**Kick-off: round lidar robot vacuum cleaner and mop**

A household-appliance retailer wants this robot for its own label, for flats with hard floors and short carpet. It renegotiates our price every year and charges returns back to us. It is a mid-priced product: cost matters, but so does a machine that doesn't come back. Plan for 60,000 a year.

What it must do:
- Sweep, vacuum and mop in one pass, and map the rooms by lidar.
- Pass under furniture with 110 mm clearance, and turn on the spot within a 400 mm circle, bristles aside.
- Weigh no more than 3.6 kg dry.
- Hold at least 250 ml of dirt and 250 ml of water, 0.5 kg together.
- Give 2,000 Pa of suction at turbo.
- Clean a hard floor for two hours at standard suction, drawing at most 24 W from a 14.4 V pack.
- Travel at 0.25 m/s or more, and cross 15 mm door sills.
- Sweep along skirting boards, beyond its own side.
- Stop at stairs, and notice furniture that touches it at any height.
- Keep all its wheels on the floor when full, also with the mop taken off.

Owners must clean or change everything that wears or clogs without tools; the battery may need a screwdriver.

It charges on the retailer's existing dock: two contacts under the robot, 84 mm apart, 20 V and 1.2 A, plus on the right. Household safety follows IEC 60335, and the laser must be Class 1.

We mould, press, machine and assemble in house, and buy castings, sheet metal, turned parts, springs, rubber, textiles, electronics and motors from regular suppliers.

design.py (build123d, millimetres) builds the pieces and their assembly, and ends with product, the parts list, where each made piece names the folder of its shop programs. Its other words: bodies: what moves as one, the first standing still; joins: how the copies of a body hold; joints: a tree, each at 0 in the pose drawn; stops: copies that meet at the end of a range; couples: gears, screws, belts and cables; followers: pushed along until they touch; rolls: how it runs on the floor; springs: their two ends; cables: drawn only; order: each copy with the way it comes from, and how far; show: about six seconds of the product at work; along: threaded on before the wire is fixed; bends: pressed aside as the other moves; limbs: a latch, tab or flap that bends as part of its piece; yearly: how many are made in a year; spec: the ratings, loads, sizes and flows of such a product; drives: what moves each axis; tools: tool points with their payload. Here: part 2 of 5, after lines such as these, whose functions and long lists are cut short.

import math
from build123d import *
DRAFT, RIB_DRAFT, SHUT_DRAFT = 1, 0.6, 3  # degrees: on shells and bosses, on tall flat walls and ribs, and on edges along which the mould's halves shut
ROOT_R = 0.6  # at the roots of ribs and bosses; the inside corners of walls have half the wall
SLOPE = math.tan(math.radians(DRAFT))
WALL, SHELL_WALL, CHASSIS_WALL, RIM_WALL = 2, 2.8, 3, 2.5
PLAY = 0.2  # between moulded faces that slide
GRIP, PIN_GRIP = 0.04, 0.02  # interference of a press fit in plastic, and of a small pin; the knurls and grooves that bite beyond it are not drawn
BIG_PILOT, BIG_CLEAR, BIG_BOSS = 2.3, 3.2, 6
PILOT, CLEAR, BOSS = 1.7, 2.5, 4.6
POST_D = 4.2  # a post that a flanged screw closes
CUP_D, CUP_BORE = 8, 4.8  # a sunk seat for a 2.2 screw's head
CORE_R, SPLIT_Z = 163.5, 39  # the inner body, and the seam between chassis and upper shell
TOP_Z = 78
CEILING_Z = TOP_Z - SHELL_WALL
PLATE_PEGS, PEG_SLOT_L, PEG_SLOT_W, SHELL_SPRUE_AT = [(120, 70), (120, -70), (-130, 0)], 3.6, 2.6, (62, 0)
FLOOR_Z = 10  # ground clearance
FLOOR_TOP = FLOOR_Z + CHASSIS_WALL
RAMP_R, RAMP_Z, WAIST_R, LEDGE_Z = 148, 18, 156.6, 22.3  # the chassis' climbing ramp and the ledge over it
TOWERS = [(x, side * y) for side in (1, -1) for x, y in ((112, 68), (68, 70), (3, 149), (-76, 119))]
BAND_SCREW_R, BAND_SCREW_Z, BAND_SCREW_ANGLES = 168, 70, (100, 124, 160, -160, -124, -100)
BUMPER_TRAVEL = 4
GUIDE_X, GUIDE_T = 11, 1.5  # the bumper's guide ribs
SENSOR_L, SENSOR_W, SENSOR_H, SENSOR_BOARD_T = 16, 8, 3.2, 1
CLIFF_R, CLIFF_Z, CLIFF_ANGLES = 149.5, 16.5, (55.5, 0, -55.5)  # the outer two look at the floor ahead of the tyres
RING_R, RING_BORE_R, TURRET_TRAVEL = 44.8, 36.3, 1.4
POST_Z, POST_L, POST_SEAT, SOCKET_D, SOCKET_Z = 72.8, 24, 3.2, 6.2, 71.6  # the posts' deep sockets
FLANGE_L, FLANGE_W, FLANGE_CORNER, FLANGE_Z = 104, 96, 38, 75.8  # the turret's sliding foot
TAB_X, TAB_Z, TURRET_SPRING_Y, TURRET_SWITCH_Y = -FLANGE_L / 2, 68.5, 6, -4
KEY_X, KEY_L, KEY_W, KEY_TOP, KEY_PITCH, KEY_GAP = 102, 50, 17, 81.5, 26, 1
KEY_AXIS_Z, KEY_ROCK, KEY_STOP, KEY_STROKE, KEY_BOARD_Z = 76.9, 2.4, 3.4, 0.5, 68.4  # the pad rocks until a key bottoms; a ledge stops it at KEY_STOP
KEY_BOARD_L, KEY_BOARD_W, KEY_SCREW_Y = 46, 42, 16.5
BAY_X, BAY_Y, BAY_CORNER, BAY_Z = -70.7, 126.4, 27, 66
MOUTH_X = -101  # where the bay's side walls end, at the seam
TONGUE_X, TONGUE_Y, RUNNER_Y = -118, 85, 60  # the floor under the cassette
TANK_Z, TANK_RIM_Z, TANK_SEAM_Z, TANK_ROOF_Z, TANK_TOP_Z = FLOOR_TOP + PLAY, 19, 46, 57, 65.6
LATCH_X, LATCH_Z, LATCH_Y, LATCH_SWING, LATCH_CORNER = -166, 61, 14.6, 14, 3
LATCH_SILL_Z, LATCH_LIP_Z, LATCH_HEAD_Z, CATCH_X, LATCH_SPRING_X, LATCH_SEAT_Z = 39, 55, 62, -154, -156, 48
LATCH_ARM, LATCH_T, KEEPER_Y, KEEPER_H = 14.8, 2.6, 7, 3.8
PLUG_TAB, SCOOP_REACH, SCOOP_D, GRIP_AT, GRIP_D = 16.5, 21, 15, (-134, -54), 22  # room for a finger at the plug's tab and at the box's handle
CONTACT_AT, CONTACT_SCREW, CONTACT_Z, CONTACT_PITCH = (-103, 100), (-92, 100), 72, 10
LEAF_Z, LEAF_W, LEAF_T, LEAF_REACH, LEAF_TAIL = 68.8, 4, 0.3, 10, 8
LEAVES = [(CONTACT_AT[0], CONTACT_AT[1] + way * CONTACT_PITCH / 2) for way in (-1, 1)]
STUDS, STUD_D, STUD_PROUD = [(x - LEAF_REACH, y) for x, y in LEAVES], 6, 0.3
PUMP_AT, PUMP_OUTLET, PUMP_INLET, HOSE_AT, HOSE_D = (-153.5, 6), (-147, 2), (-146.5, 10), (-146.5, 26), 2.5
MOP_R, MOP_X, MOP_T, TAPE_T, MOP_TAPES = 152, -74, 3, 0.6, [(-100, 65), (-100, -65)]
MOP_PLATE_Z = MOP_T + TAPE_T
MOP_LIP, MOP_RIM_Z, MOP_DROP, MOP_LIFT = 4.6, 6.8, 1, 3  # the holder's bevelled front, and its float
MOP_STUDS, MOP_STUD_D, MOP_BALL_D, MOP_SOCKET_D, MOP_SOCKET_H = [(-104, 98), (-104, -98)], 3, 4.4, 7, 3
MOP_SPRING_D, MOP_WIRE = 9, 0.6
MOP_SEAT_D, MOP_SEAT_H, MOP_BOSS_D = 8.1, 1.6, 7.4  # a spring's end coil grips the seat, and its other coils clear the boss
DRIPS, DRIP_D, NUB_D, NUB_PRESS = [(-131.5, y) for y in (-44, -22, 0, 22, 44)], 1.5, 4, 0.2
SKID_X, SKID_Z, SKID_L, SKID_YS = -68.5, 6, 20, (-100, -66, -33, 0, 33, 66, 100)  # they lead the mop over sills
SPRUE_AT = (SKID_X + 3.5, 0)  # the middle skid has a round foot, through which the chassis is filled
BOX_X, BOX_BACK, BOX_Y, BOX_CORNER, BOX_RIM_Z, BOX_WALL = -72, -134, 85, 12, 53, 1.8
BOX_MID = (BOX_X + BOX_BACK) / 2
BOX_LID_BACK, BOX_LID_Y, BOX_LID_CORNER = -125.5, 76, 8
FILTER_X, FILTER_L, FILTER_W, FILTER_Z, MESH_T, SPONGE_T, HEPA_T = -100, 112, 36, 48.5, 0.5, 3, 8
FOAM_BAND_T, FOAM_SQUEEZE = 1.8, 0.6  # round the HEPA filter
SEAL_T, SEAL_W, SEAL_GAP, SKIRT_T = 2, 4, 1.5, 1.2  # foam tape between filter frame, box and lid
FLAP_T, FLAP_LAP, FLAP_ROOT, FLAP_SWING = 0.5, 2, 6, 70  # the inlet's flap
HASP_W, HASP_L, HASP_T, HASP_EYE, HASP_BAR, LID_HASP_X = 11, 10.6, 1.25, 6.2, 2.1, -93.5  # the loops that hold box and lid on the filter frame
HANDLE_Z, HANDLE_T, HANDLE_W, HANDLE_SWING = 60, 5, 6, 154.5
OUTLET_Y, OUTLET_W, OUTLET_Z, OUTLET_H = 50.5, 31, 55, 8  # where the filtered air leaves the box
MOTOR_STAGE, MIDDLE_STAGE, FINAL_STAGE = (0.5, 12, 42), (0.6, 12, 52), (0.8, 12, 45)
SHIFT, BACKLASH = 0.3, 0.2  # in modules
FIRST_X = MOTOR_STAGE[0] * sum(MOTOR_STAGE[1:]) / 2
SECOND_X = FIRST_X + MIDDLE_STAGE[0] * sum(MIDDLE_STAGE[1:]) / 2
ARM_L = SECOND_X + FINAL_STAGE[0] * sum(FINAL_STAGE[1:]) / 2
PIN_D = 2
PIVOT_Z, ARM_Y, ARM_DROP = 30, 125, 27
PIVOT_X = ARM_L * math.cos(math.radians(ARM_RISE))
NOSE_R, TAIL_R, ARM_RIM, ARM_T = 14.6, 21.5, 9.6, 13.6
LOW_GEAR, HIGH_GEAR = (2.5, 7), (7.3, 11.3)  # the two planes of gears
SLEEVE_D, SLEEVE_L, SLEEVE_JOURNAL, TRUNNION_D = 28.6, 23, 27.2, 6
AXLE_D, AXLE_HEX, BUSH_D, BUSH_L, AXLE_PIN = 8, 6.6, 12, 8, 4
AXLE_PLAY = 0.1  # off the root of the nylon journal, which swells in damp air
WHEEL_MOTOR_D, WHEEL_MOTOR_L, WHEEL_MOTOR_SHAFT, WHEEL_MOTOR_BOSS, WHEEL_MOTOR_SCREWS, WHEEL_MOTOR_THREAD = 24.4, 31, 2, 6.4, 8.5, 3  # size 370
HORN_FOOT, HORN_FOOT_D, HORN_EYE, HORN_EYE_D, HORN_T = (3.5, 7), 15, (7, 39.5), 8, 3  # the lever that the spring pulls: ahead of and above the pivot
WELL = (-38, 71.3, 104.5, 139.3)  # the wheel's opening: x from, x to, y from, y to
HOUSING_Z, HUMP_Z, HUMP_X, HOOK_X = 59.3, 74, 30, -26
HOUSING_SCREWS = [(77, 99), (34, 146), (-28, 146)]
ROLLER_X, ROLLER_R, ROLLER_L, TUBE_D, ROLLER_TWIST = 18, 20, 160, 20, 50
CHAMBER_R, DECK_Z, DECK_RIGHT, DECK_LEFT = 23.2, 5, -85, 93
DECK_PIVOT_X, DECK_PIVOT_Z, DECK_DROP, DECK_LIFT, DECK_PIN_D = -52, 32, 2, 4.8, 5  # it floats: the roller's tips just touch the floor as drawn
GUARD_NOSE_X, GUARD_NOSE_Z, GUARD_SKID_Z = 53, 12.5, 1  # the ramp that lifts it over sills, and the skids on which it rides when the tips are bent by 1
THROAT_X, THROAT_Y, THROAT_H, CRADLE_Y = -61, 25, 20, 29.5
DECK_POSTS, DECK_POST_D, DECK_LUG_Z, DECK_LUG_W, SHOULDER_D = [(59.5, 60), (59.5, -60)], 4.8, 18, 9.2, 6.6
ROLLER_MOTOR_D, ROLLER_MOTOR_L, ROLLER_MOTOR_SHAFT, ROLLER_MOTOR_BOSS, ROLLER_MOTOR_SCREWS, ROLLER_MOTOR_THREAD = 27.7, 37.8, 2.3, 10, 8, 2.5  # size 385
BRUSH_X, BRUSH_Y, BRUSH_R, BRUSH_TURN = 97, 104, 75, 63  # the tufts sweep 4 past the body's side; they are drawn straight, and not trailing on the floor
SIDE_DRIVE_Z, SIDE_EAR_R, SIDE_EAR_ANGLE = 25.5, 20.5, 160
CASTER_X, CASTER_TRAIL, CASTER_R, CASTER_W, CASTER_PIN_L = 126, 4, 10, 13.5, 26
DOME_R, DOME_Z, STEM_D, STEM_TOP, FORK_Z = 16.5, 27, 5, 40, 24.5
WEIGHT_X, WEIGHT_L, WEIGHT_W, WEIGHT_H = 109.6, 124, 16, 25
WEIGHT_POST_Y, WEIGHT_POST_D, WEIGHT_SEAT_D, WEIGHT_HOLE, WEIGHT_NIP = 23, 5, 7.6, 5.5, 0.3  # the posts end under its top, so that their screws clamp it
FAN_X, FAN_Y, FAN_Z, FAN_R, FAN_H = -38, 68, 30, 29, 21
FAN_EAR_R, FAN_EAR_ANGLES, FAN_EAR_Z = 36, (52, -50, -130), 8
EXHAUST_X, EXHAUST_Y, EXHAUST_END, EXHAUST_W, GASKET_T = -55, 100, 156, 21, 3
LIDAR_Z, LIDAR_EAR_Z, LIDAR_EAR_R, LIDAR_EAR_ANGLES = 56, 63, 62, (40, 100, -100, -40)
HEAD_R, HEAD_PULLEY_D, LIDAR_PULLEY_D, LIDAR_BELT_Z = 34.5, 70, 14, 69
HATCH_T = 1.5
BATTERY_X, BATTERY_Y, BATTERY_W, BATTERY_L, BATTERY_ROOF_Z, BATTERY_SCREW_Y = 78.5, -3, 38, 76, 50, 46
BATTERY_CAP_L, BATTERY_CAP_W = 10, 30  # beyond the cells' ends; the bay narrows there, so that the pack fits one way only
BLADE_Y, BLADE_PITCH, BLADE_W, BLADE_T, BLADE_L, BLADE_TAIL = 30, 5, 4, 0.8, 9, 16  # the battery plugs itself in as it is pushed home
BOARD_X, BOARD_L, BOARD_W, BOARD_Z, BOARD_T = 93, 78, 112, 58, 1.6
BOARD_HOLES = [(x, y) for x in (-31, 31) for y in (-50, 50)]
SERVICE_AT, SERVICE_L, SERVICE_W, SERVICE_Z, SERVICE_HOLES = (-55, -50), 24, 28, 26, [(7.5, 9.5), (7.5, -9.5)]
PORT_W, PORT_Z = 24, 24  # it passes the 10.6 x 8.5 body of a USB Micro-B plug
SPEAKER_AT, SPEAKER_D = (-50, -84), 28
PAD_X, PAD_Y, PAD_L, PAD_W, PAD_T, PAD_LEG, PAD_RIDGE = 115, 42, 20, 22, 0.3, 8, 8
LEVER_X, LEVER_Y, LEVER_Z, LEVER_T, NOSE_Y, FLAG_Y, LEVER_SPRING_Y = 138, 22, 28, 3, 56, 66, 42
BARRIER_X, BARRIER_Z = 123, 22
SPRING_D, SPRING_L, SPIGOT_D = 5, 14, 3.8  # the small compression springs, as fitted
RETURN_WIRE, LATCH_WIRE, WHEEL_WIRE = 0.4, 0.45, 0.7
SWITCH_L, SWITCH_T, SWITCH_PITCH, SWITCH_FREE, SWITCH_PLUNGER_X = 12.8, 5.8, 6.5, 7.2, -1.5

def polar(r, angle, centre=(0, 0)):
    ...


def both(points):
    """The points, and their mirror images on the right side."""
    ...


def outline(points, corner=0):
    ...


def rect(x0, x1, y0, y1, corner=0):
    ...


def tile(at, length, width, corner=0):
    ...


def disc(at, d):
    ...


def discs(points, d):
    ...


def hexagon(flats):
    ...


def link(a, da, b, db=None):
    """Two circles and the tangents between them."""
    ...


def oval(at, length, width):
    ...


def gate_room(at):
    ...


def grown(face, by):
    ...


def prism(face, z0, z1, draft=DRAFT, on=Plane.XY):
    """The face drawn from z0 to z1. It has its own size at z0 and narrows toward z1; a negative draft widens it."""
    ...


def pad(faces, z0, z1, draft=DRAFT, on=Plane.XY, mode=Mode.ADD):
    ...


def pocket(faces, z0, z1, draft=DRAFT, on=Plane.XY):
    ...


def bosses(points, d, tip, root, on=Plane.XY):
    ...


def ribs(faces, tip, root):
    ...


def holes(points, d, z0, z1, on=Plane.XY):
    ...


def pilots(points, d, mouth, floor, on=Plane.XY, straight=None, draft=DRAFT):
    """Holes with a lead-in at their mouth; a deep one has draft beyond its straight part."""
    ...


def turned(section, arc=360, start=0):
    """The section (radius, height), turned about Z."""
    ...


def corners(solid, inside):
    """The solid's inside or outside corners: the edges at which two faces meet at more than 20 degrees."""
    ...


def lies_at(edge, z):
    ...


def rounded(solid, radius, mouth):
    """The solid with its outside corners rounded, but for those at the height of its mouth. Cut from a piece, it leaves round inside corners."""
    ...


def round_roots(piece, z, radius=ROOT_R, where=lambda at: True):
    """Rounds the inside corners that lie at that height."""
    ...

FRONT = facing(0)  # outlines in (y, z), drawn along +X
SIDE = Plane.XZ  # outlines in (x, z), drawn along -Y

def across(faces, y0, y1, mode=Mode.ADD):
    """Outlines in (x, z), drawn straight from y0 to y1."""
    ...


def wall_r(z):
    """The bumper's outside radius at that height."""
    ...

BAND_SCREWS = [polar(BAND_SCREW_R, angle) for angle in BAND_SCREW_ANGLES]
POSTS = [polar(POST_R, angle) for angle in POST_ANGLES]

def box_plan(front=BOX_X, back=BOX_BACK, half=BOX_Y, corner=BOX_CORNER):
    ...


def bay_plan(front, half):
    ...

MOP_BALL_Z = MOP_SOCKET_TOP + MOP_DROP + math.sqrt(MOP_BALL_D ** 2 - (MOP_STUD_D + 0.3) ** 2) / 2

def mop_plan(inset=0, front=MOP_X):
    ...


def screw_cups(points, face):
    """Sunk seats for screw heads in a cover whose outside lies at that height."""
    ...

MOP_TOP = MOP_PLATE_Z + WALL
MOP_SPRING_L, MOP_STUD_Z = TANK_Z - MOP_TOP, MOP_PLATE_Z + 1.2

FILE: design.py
def make_mop_plate():
    """The mop's holder. It clips under the tank by two ball studs, and two springs press it on the floor with 4 N."""
    trough = rect(PUMP_OUTLET[0] - 2.5, -130, -8, 8) + rect(-134, -129, -48, 48)
    lip = MOP_X + MOP_LIP
    with BuildPart() as plate:
        pad(mop_plan(0, lip), MOP_RIM_Z, MOP_PLATE_Z)
        across(outline([(MOP_X, MOP_PLATE_Z), (lip, MOP_RIM_Z - 0.6), (lip, MOP_PLATE_Z)]), -MOP_R, MOP_R, Mode.SUBTRACT)  # it rides up over sills
        pocket(mop_plan(1.6, MOP_X + 2.6), MOP_TOP, MOP_RIM_Z, 0)
        pad([rect(-120, MOP_X + 2, y - 0.6, y + 0.6) for y in (-75, -25, 25, 75)], MOP_TOP, MOP_RIM_Z, 0)
        pad(grown(trough.faces()[0], 1.2), MOP_TOP, MOP_TOP + 2.5, 0)  # the pump drips into this trough
        pocket(trough, MOP_TOP, MOP_TOP + 2.5, 0)
        pad(discs(DRIPS, NUB_D), MOP_PLATE_Z, MOP_T - NUB_PRESS, 30)  # these nubs press on the cloth, which wicks the water out of their holes
        holes(DRIPS, DRIP_D, MOP_T - NUB_PRESS, MOP_TOP)
        seat = [(0, MOP_TOP), (MOP_SEAT_D / 2, MOP_TOP), (MOP_SEAT_D / 2, MOP_TOP + 1.5 * MOP_WIRE), (MOP_BOSS_D / 2, MOP_TOP + MOP_SEAT_H), (0, MOP_TOP + MOP_SEAT_H)]
        add([Pos(*at) * turned(seat) for at in MOP_STUDS])  # each holds a spring's end coil
        pad(discs(MOP_STUDS, MOP_BOSS_D), MOP_TOP + MOP_SEAT_H, TANK_Z - MOP_LIFT)  # each stops against the tank
        pilots(MOP_STUDS, MOP_STUD_D - GRIP, TANK_Z - MOP_LIFT, MOP_STUD_Z)
    return plate.part


def make_mop_stud():
    """Its origin is at its knurled end."""
    ball = MOP_BALL_Z - MOP_STUD_Z
    with BuildPart() as stud:
        pad(disc((0, 0), MOP_STUD_D), 0, ball, 0)
        with Locations((0, 0, ball)):
            Sphere(MOP_BALL_D / 2)
    return stud.part


def make_mop_socket():
    """The ball clicks through it, and the shank slides in it."""
    bore, r = MOP_STUD_D / 2 + 0.15, MOP_SOCKET_D / 2
    with BuildPart() as socket:
        add(turned([(bore + 0.7, 0), (r, 0), (r, MOP_SOCKET_H), (bore, MOP_SOCKET_H), (bore, 1)]))
    return socket.part


def make_mop_spring():
    return coil(MOP_SPRING_D, MOP_WIRE, MOP_SPRING_L)


def make_mop_cloth():
    with BuildPart() as cloth:
        pad(mop_plan(0.5), 0, MOP_T, 0)
    return cloth.part


def make_mop_tape():
    with BuildPart() as tape:
        pad(tile((0, 0), 25, 60), 0, TAPE_T, 0)
    return tape.part


def make_water_pump():
    """Its origin is under its body; the outlet points down and the inlet up."""
    at = lambda point: (point[0] - PUMP_AT[0], point[1] - PUMP_AT[1])
    with BuildPart() as pump:
        pad(tile((0, 0), 18, 15, 3), 0, 9, 0)
        pad(oval((-2, 0), 12, 10), 9, 24, 0)  # motor
        pad(disc(at(PUMP_OUTLET), 3), 0, -6, 0)
        pad(disc(at(PUMP_INLET), 2.4), 9, 14, 0)
        pad(rect(-7, -1, -3, 3), 24, 25, 0)  # terminals
        holes([at(PUMP_OUTLET), at(PUMP_INLET)], 1.4, -6, 2)
        holes([at(PUMP_INLET)], 1.4, 2, 14)
    return pump.part


def make_contact_stud():
    with BuildPart() as stud:
        add(turned([(0, STUD_PROUD), (STUD_D / 2 - 1.2, STUD_PROUD), (STUD_D / 2, -0.1), (STUD_D / 2, -1), (STUD_D / 4, -1), (STUD_D / 4, -4), (0, -4)]))
    return stud.part


def make_contact_block():
    """It carries two spring leaves; its origin is on its seat."""
    ear = (CONTACT_SCREW[0] - CONTACT_AT[0], CONTACT_SCREW[1] - CONTACT_AT[1])
    under = LEAF_Z - CONTACT_Z
    with BuildPart() as block:
        pad(tile((0, 0), 12, 18, 1), 0, under, 0)
        pad(rect(4.7, 6, -8, 8), under, under - 1, 0)  # this rib holds the leaves' roots
        pocket([tile((5, y - CONTACT_AT[1]), 4, LEAF_W - PIN_GRIP) for _, y in LEAVES], under, under - LEAF_T, 0)
        pad(link((4, ear[1]), 6, ear), 0, -1.5, 0)
        holes([ear], CLEAR, 0, -1.5)
    return block.part


def make_contact_leaf():
    """Drawn nearly as fitted. Free, its crown hangs 1.2 below the stud's top, so that its 15 mm arm presses with 1 N. Its origin is on the block."""
    x, crown = -LEAF_REACH, TANK_TOP_Z + 0.05 - LEAF_Z
    under = [(LEAF_TAIL, -LEAF_T), (4.6, -LEAF_T), (x + 0.6, crown), (x - 0.6, crown), (x - 4.5, crown + 2.2)]
    over = [(x - 4.35, crown + 2.46), (x - 0.52, crown + LEAF_T), (x + 0.56, crown + LEAF_T), (4.56, 0), (LEAF_TAIL, 0)]
    with BuildPart() as leaf:
        across(outline(under + over), -LEAF_W / 2, LEAF_W / 2)
    return leaf.part


BOX_FLOOR_Z = TANK_Z + WALL
FRAME_TOP = BOX_RIM_Z + WALL
INLET_W, INLET_H = 2 * THROAT_Y - 6, THROAT_H - 5


def inlet_outline():
    return tile((0, DECK_PIVOT_Z), INLET_W, INLET_H, 2)


BOX_HASP_Y = BOX_Y - HASP_T - 0.15
BOX_HASPS = [Pos(BOX_MID, side * BOX_HASP_Y, BOX_RIM_Z) * Rot(Z=side * 90) * Rot(X=180) for side in (1, -1)]
LID_HASPS = [Pos(LID_HASP_X, side * BOX_LID_Y, FRAME_TOP) * Rot(Z=side * 90) for side in (1, -1)]


def hasp_eye(reach):
    return prism(rect(0.1, reach, -HASP_EYE / 2, HASP_EYE / 2), 0, HASP_L - HASP_BAR, 0)


def hasp():
    """A springy loop with a lead-in. It rises from z = 0 beside a wall whose face lies on x = 0."""
    section = outline([(0.15, 0), (0.15 + HASP_T, 0), (0.04 + HASP_T, HASP_L), (0.9, HASP_L), (0.25, HASP_L - 1.3)])
    return (prism(section, -HASP_W, HASP_W, 0, SIDE) & prism(tile((0, 0), 9, HASP_W), 0, HASP_L, RIB_DRAFT)) - hasp_eye(5)


def ledge():
    """What that loop clicks over, by 0.5. Its end is a ramp, so that a pull of 15 N frees a pair."""
    end = HASP_L - HASP_BAR - 0.45
    section = outline([(-0.5, 0), (0.85, 0), (0.77, end), (-0.5, end + 0.9)])
    return prism(section, -HASP_W, HASP_W, 0, SIDE) & prism(tile((0, 0), 9, HASP_EYE - 2 * PLAY), 0, HASP_L, RIB_DRAFT)


def hasp_steps(corner=0):
    """The dust box's walls step in at both ends, for the loops."""
    return [tile((BOX_MID, side * BOX_Y), HASP_W + 2, 2 * (BOX_Y - BOX_HASP_Y), corner) for side in (1, -1)]


def tub_plan(inset):
    return grown((box_plan() - hasp_steps()).faces()[0], -inset)


def box_room():
    return rounded(prism(tub_plan(BOX_WALL), BOX_RIM_Z, BOX_FLOOR_Z + BOX_WALL), BOX_WALL / 2, BOX_RIM_Z)


def make_dust_box():
    with BuildPart() as box:
        add(rounded(prism(box_plan(), BOX_RIM_Z, BOX_FLOOR_Z), 1.5 * BOX_WALL, BOX_RIM_Z))
        pocket(hasp_steps(ROOT_R), BOX_RIM_Z, BOX_FLOOR_Z, -DRAFT)
        add([place * ledge() for place in BOX_HASPS])
        add(box_room(), mode=Mode.SUBTRACT)
        pocket(inlet_outline(), BOX_X - 4, BOX_X, 0, FRONT)
    return box.part


FLAP_PLACE = Pos(BOX_X - BOX_WALL, 0, BOX_RIM_Z) * Rot(Y=DRAFT) * Pos(Z=DECK_PIVOT_Z - BOX_RIM_Z) * FRONT.location * Pos(Z=-FLAP_T)
FLAP_HINGE = INLET_H / 2 + 1


def make_inlet_flap():
    """It hangs inside the inlet by its glued upper edge; the air lifts it, and it falls shut when the fan stops. Its origin is on the inlet's middle."""
    with BuildPart() as flap:
        pad(rect(-INLET_W / 2 - FLAP_LAP, INLET_W / 2 + FLAP_LAP, -INLET_H / 2 - FLAP_LAP, INLET_H / 2 + FLAP_ROOT, 2), 0, FLAP_T, 0)
    return flap.part


def lid_plan(inset=0):
    plan = box_plan(BOX_X, BOX_LID_BACK, BOX_LID_Y, BOX_LID_CORNER)
    return grown(plan, -inset) if inset else plan


def outlet_plan(more=0):
    return tile((BOX_X, OUTLET_Y), 8 + 2 * more, OUTLET_W)


def filter_plan(more=0):
    return tile((FILTER_X, 0), FILTER_W + 2 * more, FILTER_L + 2 * more, 2 + more)


SKIRT_INSET = BOX_WALL + SEAL_GAP


def make_box_seal():
    """As it stands free; the box squeezes it by a quarter."""
    with BuildPart() as seal:
        pad(Face(tub_plan(SKIRT_INSET).outer_wire().offset_2d(SEAL_T, Kind.ARC)), BOX_RIM_Z, BOX_RIM_Z - SEAL_W, 0)
        pocket(tub_plan(SKIRT_INSET), BOX_RIM_Z, BOX_RIM_Z - SEAL_W, 0)
    return seal.part


def make_lid_seal():
    """It ends at the outlet, where the duct's gasket takes over."""
    with BuildPart() as seal:
        pad(lid_plan(SKIRT_INSET - SEAL_T), FRAME_TOP, FRAME_TOP + SEAL_W, 0)
        pocket([lid_plan(SKIRT_INSET), outlet_plan()], FRAME_TOP, FRAME_TOP + SEAL_W, 0)
    return seal.part


def make_filter_frame():
    """It carries filters, lid and handle, and comes off the box with them for emptying."""
    with BuildPart() as frame:
        pad(box_plan(), BOX_RIM_Z, FRAME_TOP, 0)
        pad(tub_plan(SKIRT_INSET), BOX_RIM_Z, BOX_RIM_Z - SEAL_W, RIB_DRAFT)  # this skirt carries a seal into the box's mouth
        pocket(tub_plan(SKIRT_INSET + SKIRT_T), BOX_RIM_Z, BOX_RIM_Z - SEAL_W, -RIB_DRAFT)
        pad(lid_plan(SKIRT_INSET), FRAME_TOP, FRAME_TOP + SEAL_W, RIB_DRAFT)  # and this rim one into the lid's
        pocket([lid_plan(SKIRT_INSET + SKIRT_T), outlet_plan(1.5)], FRAME_TOP, FRAME_TOP + SEAL_W, -RIB_DRAFT)
        pad(filter_plan(1.9), BOX_RIM_Z, FILTER_Z - 1.5)
        pad(filter_plan(1.9), FRAME_TOP, FRAME_TOP + 3, 0)
        for face in (BOX_RIM_Z, FRAME_TOP):
            round_roots(frame, face, where=lambda at: filter_plan(2.1).is_inside((at.X, at.Y)))
        pocket(filter_plan(0.1), FILTER_Z, FRAME_TOP + 3, -DRAFT)
        pocket([tile((FILTER_X, y * (FILTER_L - 4) / 4), FILTER_W - 5, FILTER_L / 4 - 3, 1) for y in (-1.5, -0.5, 0.5, 1.5)], FILTER_Z - 1.5, FILTER_Z, 0)
        add([place * hasp() for place in BOX_HASPS + LID_HASPS])
        pad([rect(BOX_MID - 5, BOX_MID + 5, side * (BOX_Y - BOX_WALL), side * BOX_Y) for side in (1, -1)], FRAME_TOP, HANDLE_Z + 4, RIB_DRAFT)  # ears for the handle
        across(disc((BOX_MID, HANDLE_Z), PIN_D + PLAY), -BOX_Y, BOX_Y, Mode.SUBTRACT)
        pad(discs(both([(BOX_BACK + 4, 40)]), 3), FRAME_TOP, HANDLE_Z - HANDLE_T / 2, 0)  # the handle lies on these
    return frame.part


def make_filter_mesh():
    with BuildPart() as mesh:
        pad(Pos(X=-FILTER_X) * filter_plan(), 0, MESH_T, 0)
    return mesh.part


def make_filter_sponge():
    with BuildPart() as sponge:
        pad(Pos(X=-FILTER_X) * filter_plan(), 0, SPONGE_T, 0)
    return sponge.part


HEPA_INSET = FOAM_BAND_T - FOAM_SQUEEZE - 0.2


def make_hepa_filter():
    pleats, length = 26, FILTER_L - 2 * HEPA_INSET - 2
    folds = [(length * (k / (2 * pleats) - 0.5), 0.4 + (HEPA_T - 2) * (k % 2)) for k in range(2 * pleats + 1)]
    with BuildPart() as hepa:
        pad(Pos(X=-FILTER_X) * filter_plan(-HEPA_INSET), 0, HEPA_T, 0)
        pocket(tile((0, 0), FILTER_W - 2 * HEPA_INSET - 3, length - 1), 0, HEPA_T, 0)
        pad(outline(folds + [(y, z + 1.1) for y, z in folds[::-1]]), HEPA_INSET + 1 - FILTER_W / 2, FILTER_W / 2 - HEPA_INSET - 1, 0, FRONT)
    return hepa.part


def make_filter_band():
    """The HEPA filter's foam seal, as it stands free; the frame squeezes it by a third."""
    with BuildPart() as band:
        pad(Pos(X=-FILTER_X) * filter_plan(FOAM_BAND_T - HEPA_INSET), 0.3, 5.5, 0)
        pocket(Pos(X=-FILTER_X) * filter_plan(-HEPA_INSET), 0.3, 5.5, 0)
    return band.part


def lid_outlet():
    return prism(outlet_plan(), FRAME_TOP, OUTLET_Z + OUTLET_H, SHUT_DRAFT)


def make_box_lid():
    under = TANK_TOP_Z - BOX_WALL
    with BuildPart() as lid:
        pad(lid_plan(), FRAME_TOP, TANK_TOP_Z)
        add([place * ledge() for place in LID_HASPS])
        add([rounded(prism(lid_plan(BOX_WALL), FRAME_TOP, under), BOX_WALL / 2, FRAME_TOP), lid_outlet()], mode=Mode.SUBTRACT)
        ribs([tile(at, FILTER_W, 1.2) for at in both([(FILTER_X, 22)])], FILTER_Z + MESH_T + SPONGE_T + HEPA_T, under + 0.5)  # they hold the filters down
        round_roots(lid, under)
    return lid.part


def make_box_handle():
    """It lies folded; its origin is on its pivot."""
    outer = BOX_Y - BOX_WALL - PLAY
    band = box_plan(BOX_X, BOX_BACK + 0.5, outer - 0.3, BOX_CORNER) - box_plan(0, BOX_LID_BACK - 1.8, BOX_LID_Y + 2.2, BOX_LID_CORNER + 0.3)
    band = Pos(X=-BOX_MID) * (band & rect(-200, BOX_MID, -200, 200)).faces()[0]
    with BuildPart() as handle:
        for way in (1, -1):
            pad(band, 0, way * HANDLE_T / 2)
            across(disc((0, 0), HANDLE_T + 1), way * (outer - HANDLE_W), way * outer)
        across(disc((0, 0), PIN_D - PIN_GRIP), -BOX_Y, BOX_Y, Mode.SUBTRACT)
        pocket(tile((GRIP_AT[0] - BOX_MID, GRIP_AT[1]), 20, GRIP_D - 2), -HANDLE_T / 2, 0, 20)  # a fingertip gets under it here
    return handle.part



CASTER_AT = (CASTER_X, 0)
BRUSHES = both([(BRUSH_X, BRUSH_Y)])
SIDE_EARS = both([polar(way * SIDE_EAR_R, SIDE_EAR_ANGLE, BRUSHES[0]) for way in (1, -1)])
FAN_POSTS = [polar(FAN_EAR_R, angle, (FAN_X, FAN_Y)) for angle in FAN_EAR_ANGLES]
FAN_SEAT_Z = FAN_Z + FAN_EAR_Z - 1.5
BOARD_POSTS = [(BOARD_X + x, y) for x, y in BOARD_HOLES]
SERVICE_POSTS = [(SERVICE_AT[0] + x, SERVICE_AT[1] + y) for x, y in SERVICE_HOLES]
HATCH_SCREWS = [(BATTERY_X, BATTERY_Y + way * BATTERY_SCREW_Y) for way in (1, -1)]
BATTERY_END = BATTERY_Y + BATTERY_L / 2
BLADES, BLADE_Z = [(BATTERY_X + way * BLADE_PITCH, BLADE_Y) for way in (1, 0, -1)], BATTERY_ROOF_Z + SHELL_WALL  # plus, thermistor, minus
BLADE_POSTS = [(BATTERY_X + way * 10.5, BATTERY_END + 6) for way in (1, -1)]
LEVERS, BARRIERS, PADS = both([(LEVER_X, LEVER_Y)]), both([(BARRIER_X, FLAG_Y)]), both([(PAD_X, PAD_Y)])
WEIGHT_POSTS, WEIGHT_Z = both([(WEIGHT_X, WEIGHT_POST_Y)]), DOME_Z + SHELL_WALL  # it also rests on the caster's dome
WEIGHT_POST_TOP = WEIGHT_Z + WEIGHT_H - WEIGHT_NIP
LEVER_SEAT_X = LEVER_X - 4  # where its spring bears
LEVER_POST_TOP = LEVER_Z + LEVER_T / 2 + PLAY
LIDAR_SCREWS = [polar(LIDAR_EAR_R, angle) for angle in LIDAR_EAR_ANGLES]
KEY_SCREWS = both([(KEY_X, KEY_SCREW_Y)])
CRADLE_Z = DECK_PIVOT_Z + DECK_PIN_D / 2 + PLAY
DECK_POST_TOP, DECK_SHOULDER_Z = [DECK_PIVOT_Z + (Rot(Y=turn) * Pos(DECK_POSTS[0][0] + ahead - DECK_PIVOT_X, 0, z - DECK_PIVOT_Z)).position.Z
                                  for turn, ahead, z in ((-DECK_LIFT, 2, DECK_LUG_Z + WALL), (DECK_DROP, SHOULDER_D / 2 + 0.5, DECK_LUG_Z))]
GUARD_FRONT = (DECK_RIGHT + 8, DECK_LEFT - 14)  # y from, y to
FAN_MID_Z = FAN_Z + FAN_H / 2
TAB_FACE_X = TAB_X + (FLANGE_Z - TAB_Z) * SLOPE
TURRET_SWITCH_AT = (TAB_FACE_X - 0.03 - SWITCH_FREE, TURRET_SWITCH_Y + SWITCH_PLUNGER_X)


def chassis_body(inset, top=SPLIT_Z):
    floor, ledge = FLOOR_Z + inset, LEDGE_Z + inset
    foot = WAIST_R - (inset or 0.2)  # outside, the waist leans enough for the mould to shut along it
    return turned([(0, floor), (RAMP_R - 0.4 * inset, floor), (foot, RAMP_Z + 0.4 * inset), (WAIST_R + 0.1 - inset, ledge),
                   (CORE_R - 0.3 - inset, ledge), (CORE_R - inset, top), (0, top)], 360, 180)


def bay_mouth(end):
    """It blunts the tips of the bay's side walls, from the seam up or down to that height."""
    return prism(rect(-220, MOUTH_X, -BAY_Y - 9, BAY_Y + 9), SPLIT_Z, end, SHUT_DRAFT)


def wheel_well(side, more=0):
    x0, x1, y0, y1 = WELL
    return rect(x0 - more, x1 + more, side * (y0 - more), side * (y1 + more), 2.5 + more)


def hatch_plan(more=0):
    ears = link(HATCH_SCREWS[0], CUP_D + 2 + 2 * more, HATCH_SCREWS[1])
    return (tile((BATTERY_X, BATTERY_Y), BATTERY_W + 5 + 2 * more, BATTERY_L + 5 + 2 * more, 2 + more) + ears).faces()[0]


def battery_bay(more=0):
    wide, narrow, end = BATTERY_W / 2 + 0.3 + more, BATTERY_CAP_W / 2 + 0.3 + more, BATTERY_END + 0.3 + more
    right = [(wide, BATTERY_END - BATTERY_L - 0.3 - more), (wide, end - BATTERY_CAP_L), (narrow, end - BATTERY_CAP_L), (narrow, end)]
    return Pos(X=BATTERY_X) * outline(right + [(-x, y) for x, y in right[::-1]], 1.6)


def cliff_tiles(more):
    return [Rot(Z=angle) * tile((CLIFF_R, 0), SENSOR_W + 2 * more, SENSOR_L + 2 * more) for angle in CLIFF_ANGLES]

def bearing_seats():
    """Half of each lies in the chassis, and half in the wheel's housing."""
    x0, x1, y0, y1 = WELL
    return [prism(disc((PIVOT_X, PIVOT_Z), d + PLAY), -(y - 3), -(y + 3), 0, SIDE) for d, y in ((SLEEVE_JOURNAL, y0 - 0.5), (TRUNNION_D, y1 + 0.5))]


def chassis_notches():
    """Notches in the rim: the bumper levers' noses, the exhaust, the bellows and the service plug."""
    notches = [(rect(140, 166, side * (NOSE_Y - 5), side * (NOSE_Y + 9)), LEDGE_Z + CHASSIS_WALL, SHUT_DRAFT) for side in (1, -1)]
    notches += [(tile((EXHAUST_X, EXHAUST_END - 4), EXHAUST_W + 0.2, 24), FAN_MID_Z - EXHAUST_W / 2, SHUT_DRAFT),
                (tile((BAY_X + 1, 0), 8, 2 * THROAT_Y + 9), DECK_PIVOT_Z - 16, RIB_DRAFT), (tile((BAY_X + 1, SERVICE_AT[1]), 8, PORT_W), PORT_Z, RIB_DRAFT)]
    return [prism(plan, sill, SPLIT_Z + 1, -draft) for plan, sill, draft in notches]


def make_chassis():
    bay, low = bay_plan(BAY_X, BAY_Y), FLOOR_Z + 1
    seat_x = LEVER_SEAT_X - SPRING_L
    with BuildPart() as chassis:
        # what stands on the floor
        bosses(TOWERS, 10.2, SPLIT_Z + 1.5, low)
        ribs([wheel_well(side, WALL) for side in (1, -1)], PIVOT_Z, low)
        bosses(both(HOUSING_SCREWS), BOSS, PIVOT_Z, low)
        ribs(battery_bay(SHELL_WALL), BATTERY_ROOF_Z + SHELL_WALL, low)
        pad(hatch_plan(WALL), low, FLOOR_TOP + HATCH_T, 0)
        round_roots(chassis, FLOOR_TOP + HATCH_T)
        bosses(HATCH_SCREWS, CUP_D + 4, FLOOR_Z + 3 * WALL, low)
        bosses(HATCH_SCREWS, BOSS, FLOOR_Z + 10.5, low)
        bosses([CASTER_AT], 2 * (DOME_R + WALL), DOME_Z + SHELL_WALL, low)
        bosses([CASTER_AT], STEM_D + 4.4, STEM_TOP, low)
        bosses(BRUSHES, 27, SIDE_DRIVE_Z, low)
        bosses(SIDE_EARS, BOSS, SIDE_DRIVE_Z, low)
        ribs(cliff_tiles(1.7), CLIFF_Z + 3, low)
        bosses(BOARD_POSTS, 6, BOARD_Z, low)
        bosses(BLADE_POSTS, 6, BLADE_Z, low)
        bosses(SERVICE_POSTS, BOSS, SERVICE_Z, low)
        bosses(BARRIERS, BOSS, BARRIER_Z, low)
        for points, d, draft, shoulder, top in ((LEVERS, POST_D, DRAFT, LEVER_Z - LEVER_T / 2 - 0.1, LEVER_POST_TOP), (DECK_POSTS, DECK_POST_D, RIB_DRAFT, DECK_SHOULDER_Z, DECK_POST_TOP),
                                                (FAN_POSTS, POST_D, DRAFT, FAN_SEAT_Z, FAN_SEAT_Z + 4.5)):
            bosses(points, SHOULDER_D, shoulder, low)  # shouldered posts
            pad(discs(points, d), shoulder, top, draft)
        bosses(WEIGHT_POSTS, WEIGHT_SEAT_D, WEIGHT_Z, low)  # the counterweight's seats, tied to the battery's bay
        ribs([rect(BATTERY_X + BATTERY_W / 2 + 1, x, y - WALL / 2, y + WALL / 2) for x, y in WEIGHT_POSTS], WEIGHT_Z, low)
        pad(discs(WEIGHT_POSTS, WEIGHT_POST_D), WEIGHT_Z, WEIGHT_POST_TOP, RIB_DRAFT)
        ribs([tile(at, 12, WALL) for at in both([(DECK_PIVOT_X, CRADLE_Y)])], CRADLE_Z, low)
        ribs([rect(seat_x - 1.6, seat_x + 2, side * (LEVER_SPRING_Y - 4.2), side * (LEVER_SPRING_Y + 7)) for side in (1, -1)], LEVER_Z + 3, low)
        ribs([tile((x, y + way * (PAD_W / 2 - 1)), PAD_LEG, 1.6) for x, y in PADS for way in (1, -1)], FLOOR_Z + PAD_RIDGE, low)
        pad(disc(SPEAKER_AT, SPEAKER_D + 3.4), low, FLOOR_TOP + 3, 0)
        add(chassis_body(CHASSIS_WALL / 2, BOARD_Z), mode=Mode.INTERSECT)
        # the tub, with the cassette's bay and the lugs that stop the bumper
        lugs = [prism(rect(x, x + 2.4, side * (CORE_R - 2), side * (CORE_R + 5)), SPLIT_Z, LEDGE_Z, RIB_DRAFT)
                for side in (1, -1) for x in (GUIDE_X + GUIDE_T / 2 + 0.2, GUIDE_X - GUIDE_T / 2 - 0.2 - BUMPER_TRAVEL - 2.4)]
        room = chassis_body(CHASSIS_WALL) - prism(grown(bay, WALL), SPLIT_Z, FLOOR_Z, -RIB_DRAFT)
        room = room.solids()[0].fillet(CHASSIS_WALL / 2, [edge for edge in corners(room, False) if lies_at(edge, LEDGE_Z + CHASSIS_WALL) or lies_at(edge, FLOOR_TOP)])
        add(chassis_body(0).fuse(*lugs) - room)
        pocket(bay, SPLIT_Z, FLOOR_Z - 1, RIB_DRAFT)
        add(bay_mouth(LEDGE_Z), mode=Mode.SUBTRACT)
        pad(rect(TONGUE_X, BAY_X + 1, -TONGUE_Y, TONGUE_Y, 1), FLOOR_Z, FLOOR_TOP, 0)
        round_roots(chassis, FLOOR_TOP, where=lambda at: at.X < BAY_X and abs(at.Y) < 1)
        pad([rect(TONGUE_X + 3, BAY_X - 1, y - 1.5, y + 1.5) for y in (RUNNER_Y, -RUNNER_Y)], FLOOR_TOP, TANK_Z, 0)  # the cassette rests on these runners
        skid = outline([(SKID_X, FLOOR_Z), (SKID_X + 2, SKID_Z), (SKID_X + 5, SKID_Z), (SKID_X + SKID_L, FLOOR_Z)])
        add([prism(skid, -y - 2, -y + 2, 0, SIDE) & prism(tile((SKID_X, y), 3 * SKID_L, WALL), FLOOR_Z, SKID_Z) for y in SKID_YS])
        bosses([SPRUE_AT], 4.4, SKID_Z, FLOOR_Z)
        add(chassis_notches(), mode=Mode.SUBTRACT)
        # seats, cut from above
        add([seat for half in bearing_seats() for seat in (half, half.mirror(Plane.XZ))], mode=Mode.SUBTRACT)
        across(link((DECK_PIVOT_X, DECK_PIVOT_Z), DECK_PIN_D + PLAY, (DECK_PIVOT_X, SPLIT_Z), DECK_PIN_D + 0.5), -CRADLE_Y - 2, CRADLE_Y + 2, Mode.SUBTRACT)
        pocket([rect(seat_x, seat_x + 4, y - SPRING_D / 2 - 0.1, y + SPRING_D / 2 + 0.1) for y in (LEVER_SPRING_Y, -LEVER_SPRING_Y)], LEVER_Z - SPRING_D / 2, LEVER_Z + 3, -RIB_DRAFT)
        pocket(cliff_tiles(0.1), CLIFF_Z, CLIFF_Z + 3, 0)
        holes([SPEAKER_AT], SPEAKER_D + 0.2, FLOOR_TOP + 1, FLOOR_TOP + 3)
        holes([SPEAKER_AT], SPEAKER_D - 4, FLOOR_TOP, FLOOR_TOP + 1)
        pocket(discs(TOWERS, BIG_BOSS + 0.2), SPLIT_Z, SPLIT_Z + 1.5, -15)
        for points, top in ((both(HOUSING_SCREWS), PIVOT_Z), (SIDE_EARS, SIDE_DRIVE_Z), (BOARD_POSTS, BOARD_Z), (SERVICE_POSTS, SERVICE_Z), (BARRIERS, BARRIER_Z),
                            (LEVERS, LEVER_POST_TOP), (DECK_POSTS, DECK_POST_TOP), (FAN_POSTS, FAN_SEAT_Z + 4.5), (BLADE_POSTS, BLADE_Z), (WEIGHT_POSTS, WEIGHT_POST_TOP)):
            pilots(points, PILOT, top, top - 7.5)
        # bays and openings, cut from below
        pocket([wheel_well(side) for side in (1, -1)], PIVOT_Z, FLOOR_Z, -RIB_DRAFT)
        add(rounded(prism(battery_bay(), BATTERY_ROOF_Z, FLOOR_Z, -RIB_DRAFT), CHASSIS_WALL / 2, FLOOR_Z), mode=Mode.SUBTRACT)
        pocket(tile((BATTERY_X, BLADE_Y), 2 * BLADE_PITCH + 3, BLADE_W + 3, 1), BATTERY_ROOF_Z, BLADE_Z, 0)
        pocket([hatch_plan(PLAY), gate_room((hatch_plan(PLAY).bounding_box().max.X, BATTERY_Y))], FLOOR_Z, FLOOR_Z + HATCH_T, 0)
        holes(HATCH_SCREWS, CUP_D + PLAY, FLOOR_Z + HATCH_T, FLOOR_Z + 2 * WALL)
        pilots(HATCH_SCREWS, PILOT, FLOOR_Z + 2 * WALL, FLOOR_Z + 9.3)
        wells = [prism(disc(CASTER_AT, 2 * DOME_R), FLOOR_Z, DOME_Z), *[prism(well, FLOOR_Z, SIDE_DRIVE_Z - CHASSIS_WALL) for well in discs(BRUSHES, 23)]]
        add([rounded(well, CHASSIS_WALL / 2, FLOOR_Z) for well in wells], mode=Mode.SUBTRACT)
        pilots([CASTER_AT], STEM_D + 0.15, DOME_Z, STEM_TOP)
        holes(BRUSHES, 7, FLOOR_Z, SIDE_DRIVE_Z)
        pocket(cliff_tiles(-1), CLIFF_Z, FLOOR_Z, -DRAFT)
        pocket(discs(TOWERS, 6.2), SPLIT_Z - CHASSIS_WALL, FLOOR_Z, -DRAFT)
        holes(TOWERS, BIG_CLEAR, SPLIT_Z - CHASSIS_WALL, SPLIT_Z)
        for points, top in ((BOARD_POSTS, BOARD_Z - 9), (LEVERS, LEVER_POST_TOP - 9), (FAN_POSTS, FAN_SEAT_Z - 4.5), (BLADE_POSTS, BLADE_Z - 9), (WEIGHT_POSTS, WEIGHT_Z - CHASSIS_WALL)):
            pocket(discs(points, 3), top, FLOOR_Z, -DRAFT)  # cored out
        right = -WELL[2] + WALL + 0.8
        deck = rect(ROLLER_X - 28.5, ROLLER_X + 29.5, right, DECK_LEFT + 1.5, 2) + rect(-30, 0, -THROAT_Y - 7.5, THROAT_Y + 7.5, 2)
        deck += [rect(ROLLER_X, GUARD_NOSE_X + 1.8, GUARD_FRONT[0] - 1.5, GUARD_FRONT[1] + 1.5, 2), rect(-17, 0, right, DECK_RIGHT + 1.5, 2)]  # for the guard's ramp and the gearcase
        pocket([deck, *[tile((x, y + way * (PAD_W / 2 + 0.9)), PAD_LEG + 0.4, 2) for x, y in PADS for way in (1, -1)]], FLOOR_Z, FLOOR_TOP, 0)
        grille = [SPEAKER_AT, *[polar(5 * ring, 60 * k / ring, SPEAKER_AT) for ring in (1, 2) for k in range(6 * ring)]]
        holes(grille, 3, FLOOR_Z, FLOOR_TOP)
    return chassis.part


def shell_notches():
    """Notches in the skirt: under the band's screws, and for exhaust, bellows, suction duct and the bumper's leads."""
    notches = [(Rot(Z=angle) * tile((BAND_SCREW_R - 3, 0), 16, 8), BAND_SCREW_Z, SHUT_DRAFT) for angle in BAND_SCREW_ANGLES]
    notches += [(tile((EXHAUST_X, EXHAUST_END - 4), EXHAUST_W + 0.2, 24), FAN_MID_Z + EXHAUST_W / 2, SHUT_DRAFT), (tile((CORE_R - 3, 0), 14, 80), BOARD_Z + 10, SHUT_DRAFT),
                (tile((BAY_X + 1, 0), 8, 2 * THROAT_Y + 9), DECK_PIVOT_Z + 16, RIB_DRAFT), (tile((BAY_X + 1, OUTLET_Y), 8, OUTLET_W + 7), OUTLET_Z + OUTLET_H + 3.5, RIB_DRAFT)]
    return [prism(plan, head, SPLIT_Z - 1, -draft) for plan, head, draft in notches]


def contact_lead_slot():
    return prism(tile((BAY_X, BAY_Y - BAY_CORNER - 2), 10, 7), BAY_Z + 2, TOP_Z, -SHUT_DRAFT)


def keeper_window():
    window = prism(rect(CATCH_X - 1.2, CATCH_X + 1.2, -KEEPER_Y - 0.5, KEEPER_Y + 0.5), BAY_Z + 0.2, TOP_Z, -SHUT_DRAFT)
    return window & prism(rect(CATCH_X - 1.2, 0, -LATCH_Y, LATCH_Y), BAY_Z + 0.2, TOP_Z, -DRAFT)  # it is steeper along the keeper


def turret_well(more=0):
    return tile((-TURRET_TRAVEL / 2, 0), FLANGE_L + TURRET_TRAVEL + 2 * more, FLANGE_W + 2 * PLAY + 2 * more, FLANGE_CORNER + more)


def switch_screw(at):
    """Beside a microswitch whose plunger points toward +X; the screw's flange holds it on its seat."""
    return at[0] + 1.8, at[1] - (SWITCH_L + BOSS) / 2 - PLAY


def switch_mount(at, seat, face, root):
    """Two pins through the switch, and the boss for that screw."""
    way = math.copysign(1, face - seat)
    pad(discs([(at[0], at[1] + side * SWITCH_PITCH / 2) for side in (1, -1)], 1.9), seat, seat + 3.5 * way, 0)
    bosses([switch_screw(at)], BOSS, face, root)
    pilots([switch_screw(at)], PILOT, face, face - 7 * way)


def bay_room():
    return rounded(prism(bay_plan(BAY_X, BAY_Y), SPLIT_Z, CEILING_Z, RIB_DRAFT), SHELL_WALL / 2, SPLIT_Z)


def make_upper_shell():
    bay, root = bay_plan(BAY_X, BAY_Y), CEILING_Z + 1
    seat_x, well_z = TAB_FACE_X - SPRING_L - 0.05, FLANGE_Z - PLAY
    room = prism(disc((0, 0), 2 * (CORE_R - SHELL_WALL)), SPLIT_Z, CEILING_Z)
    with BuildPart() as shell:
        add(Rot(Z=180) * prism(disc((0, 0), 2 * CORE_R), SPLIT_Z, TOP_Z))
        add(rounded(room - prism(grown(bay, WALL), SPLIT_Z, CEILING_Z, -RIB_DRAFT), SHELL_WALL / 2, SPLIT_Z), mode=Mode.SUBTRACT)
        add([bay_room() & (rounded(room, SHELL_WALL / 2, SPLIT_Z) + prism(rect(-210, 0, -150, 150), SPLIT_Z, BAY_Z, 0)), bay_mouth(BAY_Z)], mode=Mode.SUBTRACT)
        pad([Rot(Z=angle) * rect(CORE_R - 2, BAND_SCREW_R + 2.3, -3.5, 3.5, 1) for angle in BAND_SCREW_ANGLES], BAND_SCREW_Z, BAND_SCREW_Z + WALL, 0)
        add([*shell_notches(), contact_lead_slot()], mode=Mode.SUBTRACT)
        # what hangs from the ceiling
        bosses(TOWERS, BIG_BOSS, SPLIT_Z, root)
        bosses(LIDAR_SCREWS, BOSS, LIDAR_EAR_Z + WALL, root)
        bosses(KEY_SCREWS, BOSS, KEY_BOARD_Z + BOARD_T, root)
        bosses([CONTACT_SCREW], BOSS, CONTACT_Z, root)
        ribs([Rot(Z=angle) * rect(RING_R + 16, CORE_R - 2, -0.7, 0.7) for angle in (24, 54, -24, -54)], CEILING_Z - 6, root)  # they stiffen the top
        ribs([tile(at, 12, 1.4) for at in both([(DECK_PIVOT_X, CRADLE_Y)])], CRADLE_Z, root)  # they close the deck's bearings
        ribs([rect(x, BAY_X + 1, y - 0.6, y + 0.6) for x, y in both([(-150, 24), (-128, 88)])], TANK_TOP_Z + 0.3, root)  # they guide the cassette
        ribs(rect(CATCH_X - 2.9, CATCH_X - 1, -LATCH_Y - 3, LATCH_Y + 3), BAY_Z, root)  # the latch's keeper
        ribs([rect(SHELL_WALL - CORE_R - 0.5, CATCH_X - 2.5, y - 0.7, y + 0.7) for y in (KEEPER_Y - 1, 1 - KEEPER_Y)], BAY_Z + 0.5, root)  # they tie it to the skirt
        ribs([rect(BAY_X + 1, seat_x + 2 * abs(way), TURRET_SPRING_Y + 3.3 * way - 0.6, TURRET_SPRING_Y + 3.3 * way + 0.6) for way in (1, 0, -1)], TAB_Z - 3, root)  # the spring's seat
        pad(turret_well(SHELL_WALL), root, well_z - SHELL_WALL, 0)
        pad([oval((KEY_X, 0), KEY_L + 6, KEY_W + 6), tile((KEY_X, 0), 6, 2 * KEY_SCREW_Y - 3)], root, CEILING_Z - 1.2, 0)
        round_roots(shell, CEILING_Z)
        add(keeper_window(), mode=Mode.SUBTRACT)
        across(outline([(CATCH_X - 1.4, BAY_Z), (CATCH_X - 0.3, BAY_Z), (CATCH_X - 0.3, BAY_Z + 0.3), (CATCH_X - 1.4, BAY_Z + KEEPER_H)]), -KEEPER_Y, KEEPER_Y)  # the keeper's barb
        ribs(tile((TURRET_SWITCH_AT[0] + 0.5, TURRET_SWITCH_AT[1]), 4.5, 11), TAB_Z + SWITCH_T / 2, root)
        switch_mount(TURRET_SWITCH_AT, TAB_Z + SWITCH_T / 2, TAB_Z - SWITCH_T / 2, root)
        # wells and holes in the top
        pocket(turret_well(), well_z, TOP_Z, 0)
        pocket(gate_room((FLANGE_L / 2 + PLAY, 0)), well_z, TOP_Z, 0)  # for the turret's foot
        pocket([disc((0, 0), 2 * (HEAD_R + 2)), rect(TAB_X - TURRET_TRAVEL - 0.3, TAB_X + 2.8, -8.3, 10.3)], well_z - SHELL_WALL, well_z, 0)
        pocket([link((x, y), SOCKET_D + 0.8, (x - TURRET_TRAVEL, y)) for x, y in POSTS], well_z - SHELL_WALL, well_z, 0)
        pocket(tile((TAB_X - 1, TURRET_SPRING_Y), 8, SPIGOT_D + 0.6), well_z - SHELL_WALL, TOP_Z, 0)
        pocket(oval((KEY_X, 0), KEY_L + 2 * KEY_GAP, KEY_W + 2 * KEY_GAP), KEY_AXIS_Z - (KEY_L + 1) / 2 * math.sin(math.radians(KEY_STOP)), TOP_Z, 0)
        pocket(oval((KEY_X, 0), KEY_L - 4, KEY_W - 2), CEILING_Z - 1.2, TOP_Z, 0)
        pocket(tile((KEY_X, 0), 2 + PLAY, KEY_W + 8 + 2 * PLAY), KEY_AXIS_Z - 1.1 - KEY_STROKE, TOP_Z, 0)  # the pad's trunnions sink in this slot when both keys are held
        slots = [Pos(x, y) * Rot(Z=math.degrees(math.atan2(y, x))) * oval((0, 0), PEG_SLOT_L, PEG_SLOT_W) for x, y in PLATE_PEGS]
        pocket(slots, CEILING_Z, TOP_Z, 0)  # they point at the centre, and so centre the top plate however it shrinks
        holes(BAND_SCREWS, CLEAR, BAND_SCREW_Z, BAND_SCREW_Z + WALL)
        pilots(TOWERS, BIG_PILOT, SPLIT_Z, SPLIT_Z + 9)
        pocket(discs(TOWERS, 3), SPLIT_Z + 9, TOP_Z, -DRAFT)  # cored out
        for points, tip in ((LIDAR_SCREWS, LIDAR_EAR_Z + WALL), (KEY_SCREWS, KEY_BOARD_Z + BOARD_T), ([CONTACT_SCREW], CONTACT_Z)):
            pilots(points, PILOT, tip, TOP_Z, straight=min(5.5, TOP_Z - tip - 0.5))
    return shell.part


def make_battery_cover():
    with BuildPart() as cover:
        pad(hatch_plan(), FLOOR_Z, FLOOR_Z + HATCH_T, 0)
        screw_cups(HATCH_SCREWS, FLOOR_Z)
    return cover.part


def make_counterweight():
    """It keeps the caster on the floor when the cassette is full and the mop's holder is off."""
    with BuildPart() as weight:
        pad(tile((0, 0), WEIGHT_W, WEIGHT_L), 0, WEIGHT_H, 0)
        holes(both([(0, WEIGHT_POST_Y)]), WEIGHT_HOLE, 0, WEIGHT_H)
    return weight.part


def make_service_plug():
    """It faces -Z as made."""
    high = SPLIT_Z - PORT_Z
    with BuildPart() as plug:
        pad(tile((0, 0), PORT_W + 3, high, 0.5), -0.2, -1, 0)
        pad(tile((0, 0), PORT_W, high, 0.5), -0.2, 2.2, 0)
        pad(tile((0, 0), PORT_W + 1.6, high, 0.5), 2.2, 3, 0)  # this bead snaps behind the wall
        pocket(tile((0, 0), PORT_W - 4, high - 4, 1), -1, 1.4, 0)
        pad(tile((0, 0), 1.4, high - 3), -1, 1.4, 0)  # a fin to pull it by
    return plug.part


PAD_PATH = [(0, -PAD_T / 2), (PAD_W / 2 + PAD_T / 2, -PAD_T / 2), (PAD_W / 2 + PAD_T / 2, PAD_RIDGE), (PAD_W / 2 - 0.65, PAD_RIDGE + 0.55), (PAD_W / 2 + 0.5, PAD_RIDGE + 3.6)]


def make_charging_pad():
    """Its two legs clip over ridges inside the chassis; its origin is on the face that lies against the floor."""
    path = Wire.make_polygon([(-y, z) for y, z in PAD_PATH[:0:-1]] + PAD_PATH[1:], close=False)
    path = path.fillet_2d(1.5 * PAD_T, [corner for corner in path.vertices() if corner.Y < PAD_PATH[-1][1] - 0.1])
    with BuildPart() as clip:
        pad(Face(path.offset_2d(PAD_T / 2)), -PAD_LEG / 2, PAD_LEG / 2, 0, FRONT)
        pad(tile((0, 0), PAD_L, PAD_W - 2, 1.5), -PAD_T, 0, 0)
    return clip.part


NOSE_D = 5
NOSE_X = math.sqrt((wall_r(LEVER_Z + LEVER_T / 2) - RIM_WALL - NOSE_D / 2) ** 2 - NOSE_Y ** 2)


def make_bumper_lever():
    """One piece for both sides, turned over; its origin is on its pivot."""
    elbow, seat = (0, NOSE_Y - LEVER_Y), (LEVER_SEAT_X - LEVER_X, LEVER_SPRING_Y - LEVER_Y)
    with BuildPart() as lever:
        pad([link((0, 0), 9, elbow, 6), link(elbow, 6, (NOSE_X - LEVER_X, elbow[1]), NOSE_D), rect(seat[0], 0, seat[1] - 3, seat[1] + 3),
             rect(-2.5, 2, elbow[1], FLAG_Y + 3 - LEVER_Y, 1)], -LEVER_T / 2, LEVER_T / 2, 0)  # arm, nose, spring seat, and the flag that breaks the beam
        pad(disc((seat[1], 0), SPIGOT_D), seat[0] + 1, seat[0] - 2.5, 0, FRONT)
        holes([(0, 0)], POST_D + PLAY, -LEVER_T, LEVER_T)
    return lever.part


def coil(outer, wire, length):
    with BuildPart() as spring:
        pad(disc((0, 0), outer), 0, length, 0)
        holes([(0, 0)], outer - 2 * wire, 0, length)
    return spring.part


LATCH_SPRING_L = LATCH_Z - LATCH_T / 2 - LATCH_SEAT_Z


def make_return_spring():
    return coil(SPRING_D, RETURN_WIRE, SPRING_L)


def make_latch_spring():
    return coil(SPRING_D, LATCH_WIRE, LATCH_SPRING_L)



def teeth(stage, pinion):
    """The involute outline of a stage's pinion, with a tooth toward +X, or of its wheel, with a gap toward -X."""
    module, count, shift = stage[0], stage[1 if pinion else 2], SHIFT if pinion else -SHIFT
    pressure, pitch = math.radians(20), module * count / 2
    base, tip, root = pitch * math.cos(pressure), pitch + module * (1 + shift), pitch - module * (1.25 - shift)
    involute = lambda angle: math.tan(angle) - angle
    half = lambda r: math.degrees((math.pi / 2 + 2 * shift * math.tan(pressure) - BACKLASH / 2) / count + involute(pressure) - involute(math.acos(min(base / r, 1))))
    foot, step, edges = max(base, root), 360 / count, []
    for k in range(count):
        middle = k * step + (0 if pinion else 180 + step / 2)
        rise, fall = [[polar(r, middle + way * half(r)) for r in (foot, (foot + tip) / 2, tip)] for way in (-1, 1)]
        gap = [fall[0], *([polar(root, middle + half(root)), polar(root, middle + step - half(root))] if root < foot else []), polar(foot, middle + step - half(foot))]
        edges += [Edge.make_three_point_arc(*rise), Edge.make_line(rise[2], fall[2]), Edge.make_three_point_arc(*fall[::-1])]
        edges += [Edge.make_line(a, b) for a, b in zip(gap, gap[1:])]
    return Face(Wire(edges))


def web(hub_d, rim_d, z0, z1, left=1.8):
    """Thins a wheel between hub and rim, from both faces."""
    deep = (z1 - z0 - left) / 2
    for face, floor in ((z0, z0 + deep), (z1, z1 - deep)):
        add(turned([(hub_d / 2, face), (rim_d / 2, face), (rim_d / 2 - 0.3, floor), (hub_d / 2 + 0.3, floor)]), mode=Mode.SUBTRACT)


def pinion_on(shaft):
    with BuildPart() as pinion:
        pad(teeth(MOTOR_STAGE, True), LOW_GEAR[0] - 0.2, LOW_GEAR[1], 0)
        pilots([(0, 0)], shaft - GRIP, LOW_GEAR[0] - 0.2, LOW_GEAR[1])
    return pinion.part


def make_motor_pinion():
    return pinion_on(WHEEL_MOTOR_SHAFT)


def make_roller_pinion():
    return pinion_on(ROLLER_MOTOR_SHAFT)


def make_first_gear():
    top = LOW_GEAR[1] - 0.5
    with BuildPart() as gear:
        pad(teeth(MOTOR_STAGE, False), LOW_GEAR[0], top, 0)
        web(10, 16.5, LOW_GEAR[0], top)
        pad(teeth(MIDDLE_STAGE, True), top, HIGH_GEAR[1] + 0.1, 0)
        pilots([(0, 0)], PIN_D + 0.08, LOW_GEAR[0], ARM_T)
    return gear.part


def make_second_gear():
    top = HIGH_GEAR[1] - 0.2
    with BuildPart() as gear:
        pad(teeth(MIDDLE_STAGE, False), HIGH_GEAR[0], top, 0)
        web(12.5, 25.5, HIGH_GEAR[0], top)
        pad(teeth(FINAL_STAGE, True), HIGH_GEAR[0], WALL + 0.15, 0)
        pilots([(0, 0)], PIN_D + 0.08, WALL + 0.15, ARM_T)
    return gear.part


AXLE_SHOULDER, AXLE_END = -BUSH_L - PLAY, -BUSH_L - 6.6


def make_axle_gear():
    with BuildPart() as gear:
        pad(teeth(FINAL_STAGE, False), *LOW_GEAR, 0)
        web(10, 29.5, *LOW_GEAR, 2.2)
        pad(disc((0, 0), 10), LOW_GEAR[0], WALL + 0.15, 0)
        pad(disc((0, 0), AXLE_D - AXLE_PLAY), LOW_GEAR[0], AXLE_SHOULDER, RIB_DRAFT)  # the draft adds to the journal's play
        pad(hexagon(AXLE_HEX), AXLE_SHOULDER, AXLE_END, RIB_DRAFT)
        pilots([(0, 0)], AXLE_PIN + 0.1, LOW_GEAR[1], -4, straight=6.6)
        pilots([(0, 0)], BIG_PILOT, AXLE_END, -4, straight=7.5)
    return gear.part


# Wheel modules. An arm's origin is on its pivot, on its inboard face: X runs to the axle, and Z outboard.

AXLE_AT = (ARM_L, 0)
GEAR_PINS = [(FIRST_X, 0), (SECOND_X, 0)]


def arm_plan(inset=0):
    return link((0, 0), 2 * (NOSE_R - inset), AXLE_AT, 2 * (TAIL_R - inset))


def ear_plans(ears, toward, reach=3.2):
    """A lug round each screw, tied back to the wall in the direction of the line y = 0 between x = 0 and x = toward."""
    plans = []
    for x, y in ears:
        way = math.degrees(math.atan2(-y, min(max(x, 0), toward) - x))
        plans.append(link((x, y), BOSS, polar(reach, way, (x, y)), BOSS - 1))
    return plans


def motor_seat(boss, screws, thread, at=(0, 0)):
    holes([at], boss + 0.1, 0, WALL)
    holes([(at[0], at[1] + way * screws) for way in (1, -1)], thread + 0.3, 0, WALL)


def horn_back(height, drop):
    """How far ahead of the pivot the lever's rear edge lies at that height above it, with the arm dropped so far."""
    way = math.degrees(math.atan2(HORN_EYE[1] - HORN_FOOT[1], HORN_EYE[0] - HORN_FOOT[0]))
    normal = way + math.degrees(math.acos((HORN_FOOT_D - HORN_EYE_D) / 2 / math.dist(HORN_FOOT, HORN_EYE)))
    (nx, ny), (tx, ty) = polar(1, normal), polar(1, normal + drop)
    return (HORN_FOOT[0] * nx + HORN_FOOT[1] * ny + HORN_FOOT_D / 2 - height * ty) / tx


PIP_D, PIP_HIGH = 3, HOUSING_Z + SWITCH_T / 2 - PIVOT_Z
PIP_AHEAD = horn_back(PIP_HIGH, ARM_DROP) + 0.5  # where the pip that presses the lift switch lies when the arm has dropped
